Subject: Heat sink for our 1U server processor

We build 1U rack servers and need a heat sink for their processor, 50,000 a year.

The processor gives off 120 W. Its lid, 38 x 38 mm, must stay below 80 °C with air entering at 35 °C. The chassis fans blow along the board. We will cut a baffle to fit your outline; it gives 3 m/s at the face, and we can spend 100 Pa across the sink.

You have 27 mm above the lid, 135 mm along the air and 90 mm across. Please stay under 300 g, since the board carries it in transport.

It fastens to four M3.5 x 0.6 nuts, 5 mm deep, in two pairs 100.5 mm apart along the air. One pair is 64 mm wide, the other 43 mm, and the lid is centred between them. The nut tops lie 2.85 mm below the lid's top and take 1 N·m. Between nuts and lid, the height can be out by 0.9 mm either way. The processor needs 160 to 280 N on its lid.

The socket frame stays below the lid's top, with 12 mm clear round each nut. One lug, 20 mm wide, rises at most 2.5 mm above the lid. It starts 48 mm from the lid's centre towards the wide pair, and its middle is 7 mm left of the centreline, looking that way.

Technicians swap the sink from above with a T20 driver. Nothing may drop into the server. The sink should lie flat on the lid before any thread bites, and lift off without being prised up. One side must carry an 8 mm square code with a 1 mm blank border.

We understand that your shop does general machining, sheet metal, moulding, spring making and finishing, and that you buy castings, extrusions, brazed assemblies, fasteners and printed goods from regular suppliers.

**Design reasoning**

**What 120 W and 27 mm leave to work with**

The lid may rise 45 K above the inlet air. It needs 160 to 280 N pressing on it, although the heights can vary by 0.9 mm either way. These two demands settle most of the design: the first the fins, the second the fastening.

| Choice | Taken | Alternative | Why it loses |
|---|---|---|---|
| Air | Chassis fans only | Own fan on top | A 10 mm fan leaves about 11 mm of fin height, against 18.5 mm |
| Body | Aluminium, about 254 g | The same body in copper | 254 x 8.96 / 2.7 = 843 g |
| Outline | 120 x 77.4 mm | The full 135 x 90 mm, same section | 254 x 1.31 = 333 g for the body alone |
| Fins | 30 | 20 | Wider gaps and less area: about 40 K from fin to air, against 18 K |
| | | 40 | Gaps of about 1 mm: about 180 Pa of friction alone |
| Clamping | Springs and a hard stop | Plain screws | 55 N a screw needs only 0.04 N·m, too little to set with a driver |

**Thirty fins between heat and pressure**

The body is 24 mm high: a 1 mm contact boss, a 4.5 mm base and 18.5 mm fins. The fins stand at a 2.6 mm pitch, 1.0 mm thick at the root and 0.8 mm at the tip. That leaves 29 channels, 1.7 mm wide on average.

- Flow: 77.4 x 23 mm x 3 m/s = 5.3 l/s. This air carries about 6.2 W/K, so it warms by 120 / 6.2 = 19 K.
- Fin to air: the fins add up to 3,072 mm of length, so 3.07 m x 2 x 0.0185 m = 0.114 m². At about 60 W/m²K, 120 / (60 x 0.114) = 18 K.
- Pad: 120 W x 0.04 mm / (4 W/mK x 38 x 38 mm) = 0.8 K.

With the air's warming and the spreading through the base, I estimate 39 K for the sink and 1 K for the pad. That puts the middle of the lid at 75 °C. Channel friction is about 55 Pa, and entry and exit losses bring the estimate to 85 Pa.

The two outer fins are 1.5 mm at the root, because the technician grips the sink by them.

**Making room for four screws among the fins**

The nuts fix the screws at 100.5 x 64 and 43 mm, under the fin field. The fins are therefore cut back at all four corners, down to flat seats 5 mm above the contact face. At the narrow pair nine fins a side are short and twelve run through; at the wide pair six are short and eighteen run through. The trapezoid lets the sink go on one way only.

The pockets are open to the side, so the cutter's axis can lie across the fins. It then pushes each fin mainly in its own plane and much less sideways, where a 0.9 mm fin is weak. A 4 mm cutter reaches the 23 mm depth of the narrow pockets and leaves a foot of R2. At the narrow pair the spring clears this foot by 0.5 mm.

**Force from a spring, not from the wrist**

Each screw has a 4.5 mm shoulder that slides in a 4.8 mm hole. A spring round it pushes the head up, and an E-clip under the base holds the screw captive. Tightening squeezes the spring until the shoulder lands on the nut. More torque then adds nothing to the force on the lid.

The spring has 1.0 mm wire, 7 mm outside diameter and five active coils:

- Rate: 81,500 x 1⁴ / (8 x 6³ x 5) = 9.4 N/mm.
- At rest, 14.3 mm squeezed to 13 mm: 12 N, so nothing rattles.
- Screw home, at 8.5 mm: 55 N, or 219 N for four. Once the pad has flowed from 0.25 to 0.04 mm, 211 N.
- Heights 0.9 mm out: 4 x 9.4 x 0.9 = 34 N either way, so 177 to 253 N.
- Spring load at 8.5 mm held within 5%: 177 - 0.05 x 219 = 166 N to 253 + 0.05 x 219 = 264 N. Springs 10% weak would give 159 N at the low end, so they are sorted by this load.
- Solid at 7 mm: 1.5 mm is left, or 0.6 mm at the worst height.

With 1.2 mm wire the rate is about 22 N/mm and the same scatter and pad flow give 123 to 297 N, outside the limits.

At 0.9 N·m a seated screw pulls about 0.9 / (0.2 x 0.0035) = 1,290 N. That is 217 MPa in the 2.75 mm neck, before the twist of tightening, against a yield of 940 MPa for class 10.9.

**Two millimetres of relief under the corners**

At rest each screw tip stands 1.2 mm above its nut, so the sink can lie flat. This works only because the clips sit in reliefs 2 mm deep. With the clips on the plain underside, the tips would reach 0.8 mm below the nut tops and the sink would stand on them.

The relieved seats are 2 mm thick. At the wide pair the worst spring load is 264 / 4 = 66 N, 5.5 mm from the relief's edge: 66 x 5.5 / (12.7 x 2² / 6) = 43 MPa, against a yield of about 170 MPa for 6063-T6. A notch of the same depth, 22 mm wide and 7 mm off centre, clears the socket lug by 0.5 mm.

**Materials and processes at 50,000 a year**

| Piece | Count | Material | Process | What it asks of the shape |
|---|---|---|---|---|
| Heat sink | 1 | Aluminium 6063-T6 | Extrude, saw, mill, drill, deburr, wash | One section along the air; tapered fins, round roots and tips |
| Spring | 4 | Spring steel wire, nickel plated | Coil, close and grind the ends, plate, bake, sort by load | Index 6; never solid |
| Label | 1 | Polyester | Die-cut from a roll | Rounded corners, flat face |
| Shoulder screw | 4 | Steel 10.9, nickel plated | Bought | T20 recess, groove for the clip |
| E-clip | 4 | DIN 6799, size 3.2 | Bought | Way in from the side |
| Thermal pad | 1 | Phase-change, 4 W/mK | Bought, 38 x 38 x 0.25 mm | Boss larger than the lid |

Extruding makes base and fins one piece, with no joint in the heat's way. The gaps are about eleven times as deep as wide, which is hard on the die, hence the taper and the R0.6 roots. Only the 44 x 44 mm boss needs a fine face, cut in one pass to 0.08 mm flat.

**Putting it together, and on the processor**

1. Stand a spring on each seat and drop a screw through it.
2. Press the heads down and push the clips in from the two ends.
3. Stick on the label, then the pad with its liner.
4. In the server, peel the liner, set the sink on the lid and hold it down. Start all four screws by two turns, crosswise, then run them home in the same order, five and a half turns in all.

**Check against the brief**

| Target | Verdict |
|---|---|
| Lid below 80 °C | To be tested; estimate 75 °C, but 79 °C if the flow drops to 4.3 l/s |
| 100 Pa | To be tested; estimate 85 Pa |
| 27 mm above the lid | Met: 24.25 mm on a fresh pad |
| 135 x 90 mm | Met: 120 x 77.5 mm over the label |
| 300 g | Met: about 270 g |
| 160 to 280 N | To be tested; estimate 166 to 264 N over the height scatter, with the spring load held within 5% |
| Nuts: 5 mm deep, 1 N·m | Met for depth and torque: 3.3 mm, 0.9 N·m; the hold of about three full threads is to be tested |
| Socket lug | Met: 0.5 mm clear |
| Socket frame | Met: only the screws and their 7 mm clips go below the lid's top, within the 12 mm kept clear |
| T20 from above, nothing loose | Met: the recesses face up in open pockets, and an E-clip holds each screw and its spring |
| Flat before threads bite; free lift-off | Met for the heights: over nuts 0.9 mm high the tips keep 1.2 - 0.9 = 0.3 mm, and 0.09 mm once the pad has flowed; the grip of a cold pad on the lid is to be tested |
| Coded side | Missed: the 12 x 11 mm label has room for the code and its border, but no print yet |

The screw's 2.5 mm thread is a trade-off. With 3.4 mm of thread and the same spring travel, the tips would clear the nuts by only 0.3 mm at nominal heights. Nuts 0.9 mm high would then hold a fresh sink 0.6 mm off the lid until the threads drew it down, and on removal the clips would lift it. A shoulder 0.9 mm shorter would cure this, but it would squeeze this spring to 7.6 mm, and the spring would go solid with nuts 0.9 mm low. The shorter thread gives the 1.2 mm of clearance and keeps the spring's travel at 1.2 + 2.5 + 0.8 = 4.5 mm. It takes (2.5 + 0.8) / 0.6 = 5.5 turns and puts about three full threads in the nut, whose hold at 0.9 N·m has to be tested.

Two more weak spots remain. One screw run home alone tips the sink, and the body carries no order marks, so the service sheet must give the order. A contact face at its full 0.08 mm out of flat could thicken the pad to 0.12 mm, which costs up to 2.5 K in place of 0.8 K. The lid would then reach about 77 °C, or 81 °C at 4.3 l/s, so its test must include such a face; if that runs too hot, the flatness has to be tightened.

The label in the model that follows is still blank. Its print can be drawn once the buyer says what the code must hold, and I won't release the sink without it.

design.py (build123d, millimetres) builds the pieces and their assembly, and ends with product, the parts list, where each made piece names the folder of its shop programs. Its other words: bodies: what moves as one, the first standing still; joins: how the copies of a body hold; joints: a tree, each at 0 in the pose drawn; flexible: thin and springy; stops: copies that meet at the end of a range; springs: their two ends; order: each copy with the way it comes from, and how far; show: about six seconds of the product at work; prop: only held or worked on; hosted: borne by the machine named in part_of; part_of: the larger machine; carries: the load of its use; yearly: how many are made in a year; spec: the ratings, loads, sizes and flows of such a product; tools: tool points with their payload.

FILE: design.py
"""Passive 1U server processor heat sink: a finned aluminium extrusion with four captive spring screws."""
from build123d import *

# Body. The fins run along x; heights count from the contact face.
LENGTH, HEIGHT = 120, 24
FINS, PITCH = 30, 2.6
FIN_ROOT, FIN_TIP = 1.0, 0.8        # the taper and the round roots spare the die
TIP_R, ROOT_R = 0.35, 0.6
OUTER_FIN = 1.5                     # at the root: the two outer fins bear the fitter's grip
WIDTH = (FINS - 1) * PITCH - FIN_ROOT + 2 * OUTER_FIN
BOSS, BOSS_H = 44, 1                # square contact boss under the base
FLATNESS, RA = 0.08, 1.6            # of the contact face, in mm and microns
SEAT_Z = BOSS_H + 4                 # spring seats, milled just under the fin roots
ROOT_Z = SEAT_Z + 0.5
# Corner pockets: the x where the short fins end, and how many fins are short.
POCKETS = [(-42, 9), (43, 6)]
FOOT_R = 2                          # where the short fins meet the seat; no thinner cutter reaches so deep
FIN_CLEAR = 0.5                     # between a pocket and the first long fin
# Reliefs in the underside clear the socket and take the clips.
RELIEF_Z, RELIEF_X, RELIEF_Y = BOSS_H + 2, 47, 26
NOTCH_Y, NOTCH_W = 7, 22            # off-centre notch in the wide end
RELIEF_R = 5                        # corners, and the slots under the narrow pair of screws
# The screws stand in a trapezoid, so the sink fits one way only.
NARROW_X, NARROW_Y, WIDE_X, WIDE_Y = -48, 21.5, 52.5, 32
SCREWS = [(NARROW_X, NARROW_Y), (WIDE_X, -WIDE_Y), (NARROW_X, -NARROW_Y), (WIDE_X, WIDE_Y)]   # tightening order
CHIP_X = (NARROW_X + WIDE_X) / 2
HOLE, HOLE_CHAMFER = 4.8, 0.1

# Spring, ends closed and ground: 9.4 N/mm, 12 N at rest and 55 N (within 5%) with the screw home, 1.5 short of solid.
CLAMP_N = 220                       # all four, on the processor
WIRE, SPRING_D, COILS, FITTED = 1.0, 7, 5, 13
FREE = 14.3

# E-clip DIN 6799 3.2
CLIP_D, CLIP_T, CLIP_MOUTH, CLIP_RELIEF, CLIP_PRONG = 7, 0.6, 2.7, 5, 1.4
GROOVE_D, GROOVE_W = 3.2, CLIP_T + 0.05

# Shoulder screw with a six-lobe recess, ISO 10664 T20
HEAD_D, HEAD_H, HEAD_R = 7.5, 4, 0.7
LOBE_OUT, LOBE_IN = 3.95, 2.85
RECESS_H = 2.2
SHOULDER_D = HOLE - 0.3             # the play takes up the scatter of holes and nuts
LAND = 1.0                          # shoulder left beyond the groove
NECK_D, NECK_L = 2.75, 0.8          # relief at the thread's root, so that the shoulder seats on the nut
THREAD_D, THREAD_P, THREAD_L = 3.5, 0.6, 2.5   # ISO metric M3.5 x 0.6, into the socket's nut
TIP_CLEAR = 1.2                     # an undone screw stands this far above its nut, so the sink lies flat and lifts off, even over nuts 0.9 high
TRAVEL = TIP_CLEAR + THREAD_L + NECK_L   # until the shoulder lands on the nut
TURNS = (THREAD_L + NECK_L) / THREAD_P
START_TURNS = 2                     # all four screws are started before the first is run home
HEAD_Z = SEAT_Z + FITTED
CLIP_Z = RELIEF_Z - CLIP_T
SHOULDER_L = HEAD_Z - CLIP_Z + LAND
THREAD_Z = -SHOULDER_L - NECK_L

# Label on the front fin
LABEL_W, LABEL_H, LABEL_T, LABEL_R = 12, 11, 0.1, 0.5
LABEL_X, LABEL_Z = 2, 11.5

# The server's processor in its socket, on which the sink rests
PACKAGE, PACKAGE_H, LID, LID_H, WATTS = (52.5, 45), 4.5, 38, 3.5, 120
PAD, PAD_T, PAD_R = LID, 0.25, 1    # phase-change pad over the whole lid; warm, it flows to 0.04
# The server's baffle fits the sink's outline, 77.4 x 23, and leads 5.3 l/s through the fins at about 85 Pa. The air rises 19 K,
# and the lid reaches 75 C (inlet 35, sink 39, pad 1) against a case limit of 80 C
AIR_M_S, INLET_C, RISE_K = 3, 35, 20
LIFT = PACKAGE_H + LID_H + PAD_T    # contact face above the floor

ON_FLOOR = (Align.CENTER, Align.CENTER, Align.MIN)


def pocket_y(short_fins):
    """Distance from the middle to the inner side of a corner pocket."""
    return ((FINS - 1) / 2 - short_fins) * PITCH + FIN_ROOT / 2 + FIN_CLEAR


def fin_profile():
    """The extruded section: a base with tapered fins."""
    with BuildSketch() as gap:
        root, mouth = (PITCH - FIN_ROOT) / 2, (PITCH - FIN_TIP) / 2
        Polygon((-root, ROOT_Z), (root, ROOT_Z), (mouth, HEIGHT), (-mouth, HEIGHT), align=None)
        fillet(gap.vertices().group_by(Axis.Y)[0], ROOT_R)
    with BuildSketch() as profile:
        with Locations((0, BOSS_H)):
            Rectangle(WIDTH, HEIGHT - BOSS_H, align=(Align.CENTER, Align.MIN))
        with GridLocations(PITCH, 0, FINS - 1, 1):
            add(gap.sketch, mode=Mode.SUBTRACT)
        fillet(profile.vertices().group_by(Axis.Y)[-1], TIP_R)
    return profile.sketch


def make_heat_sink():
    profile = fin_profile()
    with BuildPart() as body:
        with BuildSketch(Plane.YZ):
            add(profile)
        extrude(amount=LENGTH / 2, both=True)
        with Locations((CHIP_X, 0)):
            Box(BOSS, BOSS, BOSS_H, align=ON_FLOOR)

        # Corner pockets and reliefs are open to the outside: their outlines are centred on the body's edges.
        with BuildPart(mode=Mode.SUBTRACT):
            for (x, short_fins), end in zip(POCKETS, (-LENGTH / 2, LENGTH / 2)):
                with BuildSketch(Plane.XZ.offset(pocket_y(short_fins))), Locations((end, HEIGHT)):
                    RectangleRounded(2 * abs(end - x), 2 * (HEIGHT - SEAT_Z), FOOT_R)
                extrude(amount=WIDTH / 2)
            mirror(about=Plane.XZ)
        with BuildSketch():
            with Locations((LENGTH / 2, -WIDTH / 2), (LENGTH / 2, WIDTH / 2)):
                RectangleRounded(LENGTH - 2 * RELIEF_X, WIDTH - 2 * RELIEF_Y, RELIEF_R)
            with Locations((LENGTH / 2, NOTCH_Y)):
                RectangleRounded(LENGTH - 2 * RELIEF_X, NOTCH_W, RELIEF_R)
            with Locations((-LENGTH / 2, -NARROW_Y), (-LENGTH / 2, NARROW_Y)):
                SlotCenterToCenter(LENGTH + 2 * NARROW_X, 2 * RELIEF_R)
        extrude(amount=RELIEF_Z, mode=Mode.SUBTRACT)
        with Locations(*[(x, y, SEAT_Z) for x, y in SCREWS]):
            CounterSinkHole(HOLE / 2, HOLE / 2 + HOLE_CHAMFER, counter_sink_angle=90)
    return body.part


def make_shoulder_screw():
    """The origin lies under the head."""
    with BuildPart() as screw:
        Cylinder(HEAD_D / 2, HEAD_H, align=ON_FLOOR)
        fillet(screw.edges().sort_by(Axis.Z)[-1], HEAD_R)
        with BuildSketch():
            Circle(SHOULDER_D / 2)
        extrude(amount=-SHOULDER_L)
        with BuildSketch(Plane.XY.offset(-SHOULDER_L)):
            Circle(NECK_D / 2)
        extrude(amount=-NECK_L)
        with BuildSketch(Plane.XY.offset(THREAD_Z)):
            Circle(THREAD_D / 2)
        extrude(amount=-THREAD_L)
        chamfer(screw.edges().sort_by(Axis.Z)[0], THREAD_P)
        with BuildSketch(Plane.XY.offset(LAND - SHOULDER_L)):
            Circle(SHOULDER_D / 2)
            Circle(GROOVE_D / 2, mode=Mode.SUBTRACT)
        extrude(amount=GROOVE_W, mode=Mode.SUBTRACT)
        with BuildSketch(Plane.XY.offset(HEAD_H)) as recess:
            Circle(LOBE_OUT / 2)
            with PolarLocations(LOBE_IN / 2 + LOBE_OUT / 6, 6):
                Circle(LOBE_OUT / 6, mode=Mode.SUBTRACT)
            fillet(recess.vertices(), LOBE_OUT / 16)
        extrude(amount=-RECESS_H, mode=Mode.SUBTRACT)
    return screw.part


def make_spring():
    with BuildPart() as spring:
        with BuildSketch():
            Circle(SPRING_D / 2)
            Circle(SPRING_D / 2 - WIRE, mode=Mode.SUBTRACT)
        extrude(amount=FITTED)
    return spring.part


def make_e_clip():
    """Its mouth looks toward +x."""
    with BuildPart() as clip:
        with BuildSketch():
            Circle(CLIP_D / 2)
            with BuildSketch(mode=Mode.SUBTRACT):   # two windows leave three prongs on a springy bow
                Circle(CLIP_RELIEF / 2)
                Rectangle(CLIP_D, CLIP_PRONG, mode=Mode.SUBTRACT)
                Rectangle(CLIP_D, CLIP_D, align=(Align.MIN, Align.CENTER), mode=Mode.SUBTRACT)
            Circle(GROOVE_D / 2, mode=Mode.SUBTRACT)
            Rectangle(CLIP_D, CLIP_MOUTH, align=(Align.MIN, Align.CENTER), mode=Mode.SUBTRACT)
        extrude(amount=CLIP_T)
    return clip.part


def make_label():
    with BuildPart() as label:
        with BuildSketch():
            RectangleRounded(LABEL_W, LABEL_H, LABEL_R)
        extrude(amount=LABEL_T)
    return label.part


def make_thermal_pad():
    with BuildPart() as pad:
        with BuildSketch():
            RectangleRounded(PAD, PAD, PAD_R)
        extrude(amount=PAD_T)
    return pad.part


def make_processor():
    with BuildPart() as processor:
        Box(*PACKAGE, PACKAGE_H, align=ON_FLOOR)
        with Locations((0, 0, PACKAGE_H)):
            Box(LID, LID, LID_H, align=ON_FLOOR)
    return processor.part


if __name__ == "__main__":
    screw, spring, clip = make_shoulder_screw(), make_spring(), make_e_clip()
    assembly = Compound(children=[
        Location((0, 0, LIFT)) * make_heat_sink(),  # Heat sink-1
        *[Location((x, y, LIFT + SEAT_Z)) * spring for x, y in SCREWS],  # Spring
        *[Location((x, y, LIFT + HEAD_Z)) * screw for x, y in SCREWS],  # Shoulder screw
        *[Location((x, y, LIFT + CLIP_Z), (0, 0, 180 * (x > 0))) * clip for x, y in SCREWS],  # E-clip
        Location((LABEL_X, -WIDTH / 2, LIFT + LABEL_Z), (90, 0, 0)) * make_label(),  # Label-1
        Location((CHIP_X, 0, LIFT - PAD_T)) * make_thermal_pad(),  # Thermal pad-1
        Location((CHIP_X, 0, 0)) * make_processor(),  # Processor-1
    ])

STATIONS = list(enumerate(SCREWS, 1))
product = {
    "name": "1U server processor heat sink",
    "yearly": 50000,
    "part_of": "rack server",
    "pieces": {
        "Heat sink": {"folder": "heat_sink", "material": "aluminium 6063-T6", "finish": "aluminium"},
        "Spring": {"folder": "spring", "material": "spring steel", "finish": "nickel"},
        "Label": {"folder": "label", "material": "PET", "finish": "#b4b4b8 plastic"},
        "Thermal pad": {"bought": f"phase-change thermal pad {PAD} x {PAD} x {PAD_T}, 4 W/mK, softens at 45 C, with pull-off liner",
                        "finish": "grey rubber", "grams": 0.8},
        "Shoulder screw": {"bought": f"captive shoulder screw M{THREAD_D}, class 10.9, hexalobular T20", "material": "steel", "finish": "nickel", "hosted": True,
                           "threads": [{"male": True, "d": THREAD_D, "pitch": THREAD_P, "from": [0, 0, THREAD_Z], "to": [0, 0, THREAD_Z - THREAD_L]}]},
        "E-clip": {"bought": "DIN6799 3.2", "flexible": True},
        # a plated copper lid on a laminate package, drawn in one with its socket
        "Processor": {"bought": f"server processor {WATTS} W", "prop": True, "material": "copper", "finish": "nickel", "grams": 45},
    },
    "bodies": {"sink": ["Heat sink-1"], **{f"screw {n}": [f"Shoulder screw-{n}", f"E-clip-{n}"] for n, _ in STATIONS}},
    # Label and pad stick by their own tack. With the screws home, the springs clamp the pad on the processor
    "joins": [["Label-1", "Heat sink-1", "glue"], ["Thermal pad-1", "Heat sink-1", "glue"], ["Thermal pad-1", "Processor-1", "rests"],
              *[[f"E-clip-{n}", f"Shoulder screw-{n}", "snap"] for n, _ in STATIONS]],
    # Each screw runs in a nut of the server, which ties turn to slide, holds it against its spring,
    # and stops its shoulder at TRAVEL (0.9 N m). The nuts are not drawn
    "joints": [{"name": f"screw {n}", "type": "turn-slide", "on": "sink", "moves": f"screw {n}", "at": [x, y, LIFT + SEAT_Z],
                "axis": [0, 0, -1], "range": [0, TRAVEL]} for n, (x, y) in STATIONS],
    "stops": [{"joint": f"screw {n}.slide", "at": 0, "between": [f"E-clip-{n}", "Heat sink-1"]} for n, _ in STATIONS],
    "springs": [{"copy": f"Spring-{n}", "from": ["sink", [x, y, LIFT + SEAT_Z]], "to": [f"screw {n}", [x, y, LIFT + HEAD_Z]]} for n, (x, y) in STATIONS],
    "order": [{"put": ["Heat sink-1"]},
              {"put": [f"Spring-{n}" for n, _ in STATIONS], "from": [0, 0, 1], "travel": 25},
              {"put": [f"Shoulder screw-{n}" for n, _ in STATIONS], "from": [0, 0, 1], "travel": 30},
              {"put": ["E-clip-1", "E-clip-3"], "from": [-1, 0, 0], "travel": 20},
              {"put": ["E-clip-2", "E-clip-4"], "from": [1, 0, 0], "travel": 20},
              {"put": ["Label-1"], "from": [0, -1, 0], "travel": 10},
              {"put": ["Thermal pad-1"], "from": [0, 0, -1], "travel": 10},
              {"put": ["Processor-1"], "from": [0, 0, -1], "travel": 15}],   # in the server, the sink is lowered on the processor
    "show": [*[{"move": {f"screw {n}.slide": TIP_CLEAR + turns * THREAD_P, f"screw {n}.turn": 360 * turns}, "seconds": seconds}
               for turns, seconds in ((START_TURNS, 0.4), (TURNS, 0.8)) for n, _ in STATIONS],
             {"move": {f"screw {n}.{way}": 0 for n, _ in STATIONS for way in ("slide", "turn")}, "seconds": 1.4}],
    "carries": [{"on": ["Heat sink-1"], "newtons": CLAMP_N}],   # a quarter on each spring seat
    "spec": {"size": [LENGTH, WIDTH, None], "grams": 270, "watts": WATTS,
             "mates": [[f"Shoulder screw-{n}", f"M{THREAD_D}x{THREAD_P}"] for n, _ in STATIONS],
             "swap": {"pull": [0, 0, 1], "grip": "Heat sink-1", "tools": True, "undo": [f"Shoulder screw-{n}" for n, _ in STATIONS]},
             "air": {"in": [-1, 0, 0], "watts": WATTS, "rise": RISE_K, "inlet": INLET_C, "m_s": AIR_M_S}},
}
